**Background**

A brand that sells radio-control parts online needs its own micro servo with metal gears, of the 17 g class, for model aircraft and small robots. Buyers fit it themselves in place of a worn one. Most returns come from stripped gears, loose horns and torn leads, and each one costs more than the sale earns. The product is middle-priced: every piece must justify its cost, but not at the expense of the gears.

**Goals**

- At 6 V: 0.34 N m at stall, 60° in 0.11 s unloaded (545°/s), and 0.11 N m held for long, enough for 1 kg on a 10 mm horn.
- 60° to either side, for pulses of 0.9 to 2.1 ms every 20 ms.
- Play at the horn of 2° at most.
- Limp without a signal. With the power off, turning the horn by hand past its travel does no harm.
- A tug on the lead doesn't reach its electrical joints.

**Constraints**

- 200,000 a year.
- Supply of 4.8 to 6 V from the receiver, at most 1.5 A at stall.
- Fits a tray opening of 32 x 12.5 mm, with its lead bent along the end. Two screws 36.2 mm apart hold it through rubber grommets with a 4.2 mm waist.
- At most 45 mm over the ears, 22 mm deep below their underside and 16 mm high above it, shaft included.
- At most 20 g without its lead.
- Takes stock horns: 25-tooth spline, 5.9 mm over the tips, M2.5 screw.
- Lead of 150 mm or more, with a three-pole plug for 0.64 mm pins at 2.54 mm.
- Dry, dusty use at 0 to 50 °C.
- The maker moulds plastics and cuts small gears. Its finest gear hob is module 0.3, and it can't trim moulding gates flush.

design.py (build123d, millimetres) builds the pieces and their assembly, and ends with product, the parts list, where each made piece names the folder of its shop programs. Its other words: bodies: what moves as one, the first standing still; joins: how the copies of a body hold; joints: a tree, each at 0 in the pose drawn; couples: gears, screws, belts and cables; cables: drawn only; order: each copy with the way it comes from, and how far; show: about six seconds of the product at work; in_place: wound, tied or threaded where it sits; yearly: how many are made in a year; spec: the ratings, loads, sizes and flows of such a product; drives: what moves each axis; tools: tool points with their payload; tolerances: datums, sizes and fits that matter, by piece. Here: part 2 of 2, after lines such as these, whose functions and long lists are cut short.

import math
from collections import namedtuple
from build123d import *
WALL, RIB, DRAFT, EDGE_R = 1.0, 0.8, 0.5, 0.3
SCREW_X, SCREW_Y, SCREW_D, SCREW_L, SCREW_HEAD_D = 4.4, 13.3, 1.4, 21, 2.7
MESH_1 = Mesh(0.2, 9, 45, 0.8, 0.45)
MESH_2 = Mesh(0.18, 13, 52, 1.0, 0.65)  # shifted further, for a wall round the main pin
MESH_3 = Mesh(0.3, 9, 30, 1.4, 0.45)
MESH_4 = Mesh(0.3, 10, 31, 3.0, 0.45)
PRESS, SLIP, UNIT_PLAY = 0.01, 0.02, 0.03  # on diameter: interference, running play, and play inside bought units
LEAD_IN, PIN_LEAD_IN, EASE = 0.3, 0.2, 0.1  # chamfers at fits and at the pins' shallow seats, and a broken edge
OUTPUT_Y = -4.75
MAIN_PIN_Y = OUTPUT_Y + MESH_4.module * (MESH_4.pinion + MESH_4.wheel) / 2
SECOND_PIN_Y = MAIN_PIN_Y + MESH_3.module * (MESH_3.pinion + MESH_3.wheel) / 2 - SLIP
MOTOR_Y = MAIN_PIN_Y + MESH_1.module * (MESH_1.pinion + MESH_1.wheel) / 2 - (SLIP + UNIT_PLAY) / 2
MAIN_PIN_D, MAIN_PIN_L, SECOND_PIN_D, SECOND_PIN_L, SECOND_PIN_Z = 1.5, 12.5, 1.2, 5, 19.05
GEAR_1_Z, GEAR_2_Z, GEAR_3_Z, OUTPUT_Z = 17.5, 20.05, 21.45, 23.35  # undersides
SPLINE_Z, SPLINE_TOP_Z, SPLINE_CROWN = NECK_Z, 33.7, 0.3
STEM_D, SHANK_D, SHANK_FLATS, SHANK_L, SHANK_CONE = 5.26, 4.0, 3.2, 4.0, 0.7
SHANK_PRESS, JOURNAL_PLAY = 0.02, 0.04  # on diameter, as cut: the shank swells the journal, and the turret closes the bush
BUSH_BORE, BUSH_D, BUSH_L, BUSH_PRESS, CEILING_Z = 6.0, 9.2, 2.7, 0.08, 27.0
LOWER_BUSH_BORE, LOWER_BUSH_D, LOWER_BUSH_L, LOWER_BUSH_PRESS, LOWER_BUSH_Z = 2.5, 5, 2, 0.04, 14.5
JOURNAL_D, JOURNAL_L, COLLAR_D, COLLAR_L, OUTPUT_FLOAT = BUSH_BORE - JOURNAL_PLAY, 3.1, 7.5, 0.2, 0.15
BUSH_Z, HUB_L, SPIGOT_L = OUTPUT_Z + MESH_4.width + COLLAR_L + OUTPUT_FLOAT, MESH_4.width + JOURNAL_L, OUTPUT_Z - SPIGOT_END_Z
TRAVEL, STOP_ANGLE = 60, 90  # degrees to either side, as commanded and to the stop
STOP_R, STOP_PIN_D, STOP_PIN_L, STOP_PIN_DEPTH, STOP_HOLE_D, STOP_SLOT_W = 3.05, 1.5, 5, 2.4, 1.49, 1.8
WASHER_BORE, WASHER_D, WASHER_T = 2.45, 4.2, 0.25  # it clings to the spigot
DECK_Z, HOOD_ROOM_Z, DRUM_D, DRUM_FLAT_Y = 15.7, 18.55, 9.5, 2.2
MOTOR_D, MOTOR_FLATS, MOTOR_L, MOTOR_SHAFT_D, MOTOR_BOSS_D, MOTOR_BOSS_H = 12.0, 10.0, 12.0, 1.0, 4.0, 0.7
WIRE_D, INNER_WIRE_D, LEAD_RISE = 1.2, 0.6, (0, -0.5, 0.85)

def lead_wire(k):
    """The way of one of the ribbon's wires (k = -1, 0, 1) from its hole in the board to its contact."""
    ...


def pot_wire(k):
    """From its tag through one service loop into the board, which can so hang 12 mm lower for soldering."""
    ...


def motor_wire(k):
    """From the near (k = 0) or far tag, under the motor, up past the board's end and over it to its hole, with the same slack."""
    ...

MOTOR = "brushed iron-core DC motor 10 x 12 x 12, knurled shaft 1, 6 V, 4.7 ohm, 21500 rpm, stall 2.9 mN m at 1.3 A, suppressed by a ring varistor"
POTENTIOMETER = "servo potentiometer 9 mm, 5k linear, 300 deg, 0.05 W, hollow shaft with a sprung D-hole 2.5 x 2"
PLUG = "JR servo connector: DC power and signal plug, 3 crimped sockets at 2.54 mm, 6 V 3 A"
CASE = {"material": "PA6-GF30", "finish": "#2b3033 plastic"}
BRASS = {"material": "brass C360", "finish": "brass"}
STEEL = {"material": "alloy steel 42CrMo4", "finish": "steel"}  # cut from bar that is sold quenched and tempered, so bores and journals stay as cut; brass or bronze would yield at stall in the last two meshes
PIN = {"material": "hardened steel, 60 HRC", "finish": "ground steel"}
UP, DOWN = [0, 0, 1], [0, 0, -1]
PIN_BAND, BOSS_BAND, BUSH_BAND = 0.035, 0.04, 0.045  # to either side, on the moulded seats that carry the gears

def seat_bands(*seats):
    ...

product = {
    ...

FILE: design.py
    "pieces": {
        "Top cover": {"folder": "top_cover", **CASE},
        "Middle case": {"folder": "middle_case", **CASE},
        "Bottom cover": {"folder": "bottom_cover", **CASE},
        "Label": {"folder": "label", "material": "PET", "finish": "black plastic"},
        "Motor pinion": {"folder": "motor_pinion", **BRASS},
        "First wheel": {"folder": "first_wheel", **BRASS},
        "Second wheel": {"folder": "second_wheel", **BRASS},
        "Third wheel": {"folder": "third_wheel", **STEEL},
        "First pinion": {"folder": "first_pinion", **BRASS},
        "Second pinion": {"folder": "second_pinion", **STEEL},
        "Third pinion": {"folder": "third_pinion", **STEEL},
        "Output wheel": {"folder": "output_wheel", **STEEL},
        "Output shaft": {"folder": "output_shaft", **BRASS},
        "Output bush": {"folder": "output_bush", "material": "sintered bronze", "finish": "bronze"},
        "Control board": {"folder": "control_board", "material": "FR4", "finish": "green"},
        "Case screw": {"bought": f"TAPPING {SCREW_D}x{SCREW_L}", "finish": "nickel"},
        "Main pin": {"bought": f"hardened and ground pin {MAIN_PIN_D} h5 x {MAIN_PIN_L}, bearing steel", **PIN, "grams": 0.17},
        "Second pin": {"bought": f"hardened and ground pin {SECOND_PIN_D} h5 x {SECOND_PIN_L}, bearing steel", **PIN, "grams": 0.04},
        "Stop pin": {"bought": f"hardened dowel pin {STOP_PIN_D} m6 x {STOP_PIN_L}, steel, ISO 8734", **PIN, "grams": 0.07},
        "Lower bush": {"bought": f"sintered bronze bush {LOWER_BUSH_BORE} x {LOWER_BUSH_D} x {LOWER_BUSH_L}", "material": "sintered bronze", "finish": "bronze", "grams": 0.2},
        "Thrust washer": {"bought": f"plastic washer {WASHER_BORE} x {WASHER_D:g} x {WASHER_T}, nylon", "material": "PA6", "finish": "white plastic", "grams": 0.002},
        "Motor can": {"bought": MOTOR, "material": "steel", "finish": "zinc steel", "grams": 3.5},
        "Motor rotor": {"bought": MOTOR, "material": "steel", "finish": "copper", "grams": 1.2},
        "Potentiometer body": {"bought": POTENTIOMETER, "material": "PBT-GF30", "finish": "#1f5a3a plastic", "grams": 0.5},
        "Potentiometer shaft": {"bought": POTENTIOMETER, "material": "acetal (POM)", "finish": "white plastic", "grams": 0.08},
        "Lead anchor": {"bought": "polyamide hot-melt potting resin", "material": "resin", "finish": "white plastic", "grams": 0.05},
        "Plug housing": {"bought": PLUG, "material": "PA6", "finish": "black plastic", "grams": 0.2},
        "Plug contact": {"bought": PLUG, "material": "phosphor bronze", "finish": "gold", "grams": 0.06},
    },
    # the board lies between the bottom cover's lip and four ledges
    "bodies": {
        "case": ["Middle case-1"],
        "output": ["Output shaft-1", "Output wheel-1", "Stop pin-1", "Thrust washer-1", "Potentiometer shaft-1"],
        "third gear": ["Third wheel-1", "Third pinion-1"],
        "second gear": ["Second wheel-1", "Second pinion-1"],
        "first gear": ["First wheel-1", "First pinion-1"],
        "rotor": ["Motor rotor-1", "Motor pinion-1"],
    },
    "joins": [
        ["Motor pinion-1", "Motor rotor-1", "press"],
        ["First wheel-1", "First pinion-1", "press"],
        ["Second wheel-1", "Second pinion-1", "press"],
        ["Third wheel-1", "Third pinion-1", "press"],
        ["Output wheel-1", "Output shaft-1", "press"],
        ["Stop pin-1", "Output wheel-1", "press"],
        ["Output wheel-1", "Potentiometer shaft-1", "press"],  # by the leaf in its D-hole; the gear draws out by hand, and passes no thrust on
        ["Lead anchor-1", "Control board-1", "glue"],
        ["Output bush-1", "Top cover-1", "press"],
        ["Lower bush-1", "Middle case-1", "press"],
        ["Main pin-1", "Middle case-1", "press"],
        ["Second pin-1", "Middle case-1", "press"],
        ["Motor can-1", "Middle case-1", "glue"],
        ["Potentiometer body-1", "Middle case-1", "glue"],
        ["Label-1", "Top cover-1", "glue"],
    ],
    "joints": [
        # the range is the controller's; turned further by hand, the stop pin meets the ends of its slot at STOP_ANGLE
        {"name": "output", "type": "hinge", "on": "case", "moves": "output", "at": [0, OUTPUT_Y, BUSH_Z], "axis": UP, "range": [-TRAVEL, TRAVEL]},
        {"name": "third gear", "type": "hinge", "on": "case", "moves": "third gear", "at": [0, MAIN_PIN_Y, GEAR_3_Z], "axis": UP},
        {"name": "second gear", "type": "hinge", "on": "case", "moves": "second gear", "at": [0, SECOND_PIN_Y, GEAR_2_Z], "axis": UP},
        {"name": "first gear", "type": "hinge", "on": "case", "moves": "first gear", "at": [0, MAIN_PIN_Y, GEAR_1_Z], "axis": UP},
        {"name": "rotor", "type": "hinge", "on": "case", "moves": "rotor", "at": [0, MOTOR_Y, DECK_Z], "axis": UP},
    ],
    "couples": [
        {"follows": "third gear", "drive": "output", "ratio": -MESH_4.wheel / MESH_4.pinion, "between": ["Third pinion-1", "Output wheel-1"]},
        {"follows": "second gear", "drive": "third gear", "ratio": -MESH_3.wheel / MESH_3.pinion, "between": ["Second pinion-1", "Third wheel-1"]},
        {"follows": "first gear", "drive": "second gear", "ratio": -MESH_2.wheel / MESH_2.pinion, "between": ["First pinion-1", "Second wheel-1"]},
        {"follows": "rotor", "drive": "first gear", "ratio": -MESH_1.wheel / MESH_1.pinion, "between": ["Motor pinion-1", "First wheel-1"]},
    ],
    "drives": [{"joint": "output", "by": ["Motor can-1", "Motor rotor-1"], "rated": 0.11, "peak": 0.34, "speed": 545, "brake": False}],
    "tools": [{"on": "Output shaft-1", "at": [0, OUTPUT_Y, SPLINE_TOP_Z], "payload_kg": 1}],  # the load hangs on a horn, 10 mm off the axis, that isn't drawn
    # Supply: 4.8 to 6 V from the receiver, 1.25 A at stall, through the plug (3 A) and the red and brown wires (28 AWG) to J1 of the board.
    # Command: pulses of 0.9 to 2.1 ms on the orange wire to J1, held low by R6 if it is open. Cutting the supply is the only stop.
    # Motor: bridge Q1 to Q4 (5 A, interlocked by Q5 and Q6, with 100 us of dead time), J2, two wires.
    # 3.3 V at 3 mA from regulator U2: controller U1, and the potentiometer by J3 and three wires.
    "cables": [
        *[{"d": WIRE_D, "finish": f"{colour} plastic", "through": lead_wire(k)} for k, colour in ((-1, "#4a2620"), (0, "#e0202c"), (1, "#f08a1e"))],
        *[{"d": INNER_WIRE_D, "finish": f"{colour} plastic", "through": pot_wire(k)} for k, colour in ((-1, "black"), (0, "yellow"), (1, "red"))],
        *[{"d": INNER_WIRE_D, "finish": f"{colour} plastic", "through": motor_wire(k)} for k, colour in enumerate(("black", "red"))],
    ],
    "order": [
        {"put": ["Middle case-1"]},
        {"put": ["Lower bush-1"], "from": DOWN, "travel": 16},
        {"put": ["Main pin-1", "Second pin-1"], "from": UP, "travel": 10},  # the main pin is pressed down to an anvil under the deck
        # motor and potentiometer come with their wires soldered on
        {"group": "motor", "steps": [{"put": ["Motor can-1", "Motor rotor-1"]}, {"put": ["Motor pinion-1"], "from": UP, "travel": 5}]},
        {"put": ["@motor"], "from": DOWN, "travel": 20},
        {"group": "first gear", "steps": [{"put": ["First pinion-1"]}, {"put": ["First wheel-1"], "from": DOWN, "travel": 4}]},
        {"put": ["@first gear"], "from": UP, "travel": 14},
        {"group": "second gear", "steps": [{"put": ["Second pinion-1"]}, {"put": ["Second wheel-1"], "from": DOWN, "travel": 4}]},
        {"put": ["@second gear"], "from": UP, "travel": 12},
        {"group": "third gear", "steps": [{"put": ["Third pinion-1"]}, {"put": ["Third wheel-1"], "from": DOWN, "travel": 4}]},
        {"put": ["@third gear"], "from": UP, "travel": 10},
        {"group": "output gear", "steps": [
            {"put": ["Output wheel-1"]},
            {"put": ["Output shaft-1"], "from": UP, "travel": 8},
            {"put": ["Stop pin-1"], "from": DOWN, "travel": 15},
            {"put": ["Thrust washer-1"], "from": DOWN, "travel": 15}]},
        {"put": ["@output gear"], "from": UP, "travel": 18},
        {"group": "cover", "steps": [{"put": ["Top cover-1"]}, {"put": ["Output bush-1"], "from": DOWN, "travel": 15}]},
        {"put": ["@cover"], "from": UP, "travel": 20},
        {"put": ["Potentiometer body-1", "Potentiometer shaft-1"], "from": DOWN, "travel": 16},  # onto the spigot's flat, which stands in view
        # the lead is soldered and anchored on the bench, and the inner wires with the board still outside; the lead then slides up its notch
        {"group": "board", "steps": [{"put": ["Control board-1"]}, {"put": ["Lead anchor-1"], "in_place": "poured"}]},
        {"put": ["@board"], "from": DOWN, "travel": 10},
        {"put": ["Bottom cover-1"], "from": DOWN, "travel": 8},
        {"put": [f"Case screw-{n}" for n in (1, 2, 3, 4)], "from": DOWN, "travel": 24},
        {"put": ["Label-1"], "from": UP, "travel": 12},
        {"put": ["Plug housing-1", "Plug contact-1", "Plug contact-2", "Plug contact-3"], "from": UP, "travel": 10},  # it comes crimped on the lead
    ],
    "tolerances": {
        "Output shaft": {"features": [{"at": [SHANK_D / 2, 0, SHANK_L / 2], "size": "js6"}]},
        "Output wheel": {"features": [{"at": [(SHANK_D - SHANK_PRESS) / 2, 0, HUB_L - SHANK_L / 2], "size": "JS7"},
                                      {"at": [JOURNAL_D / 2, 0, HUB_L - JOURNAL_L / 2], "size": "js6"}]},
        "Middle case": seat_bands((MAIN_PIN_Y, DECK_Z + WALL, MAIN_PIN_D - PRESS, PIN_BAND),
                                  (SECOND_PIN_Y, SECOND_PIN_Z + LEAD_IN, SECOND_PIN_D - PRESS, PIN_BAND),
                                  (MOTOR_Y, DECK_Z + MOTOR_BOSS_H, MOTOR_BOSS_D, BOSS_BAND),
                                  (OUTPUT_Y, LOWER_BUSH_Z + LOWER_BUSH_L / 2, LOWER_BUSH_D - LOWER_BUSH_PRESS, BOSS_BAND)),
        "Top cover": seat_bands((MAIN_PIN_Y, DECK_Z + MAIN_PIN_L - MAIN_PIN_D / 2, MAIN_PIN_D, PIN_BAND),
                                (SECOND_PIN_Y, SECOND_PIN_Z + SECOND_PIN_L - SECOND_PIN_D / 2, SECOND_PIN_D, PIN_BAND),
                                (OUTPUT_Y, BUSH_Z + BUSH_L / 2, BUSH_D - BUSH_PRESS, BUSH_BAND)),
    },
    "show": [
        {"move": {"output": TRAVEL}, "seconds": 1.2},
        {"move": {"output": -TRAVEL}, "seconds": 2},
        {"move": {"output": TRAVEL / 2}, "seconds": 1.6},
        {"move": {"output": 0}, "seconds": 1.2},
    ],
    "spec": {"grams": 17.5, "volts": 6, "watts": 7.5, "size": [None, None, SPLINE_TOP_Z],
             # stall torque at 6 V, and the side force that it makes on a 10 mm horn
             "loads": [{"joint": "output", "newton_metres": 0.37},
                       {"on": "Output shaft-1", "newtons": 37, "way": [1, 0, 0], "at": [0, OUTPUT_Y, (SPLINE_Z + SPLINE_TOP_Z) / 2]}]},
}
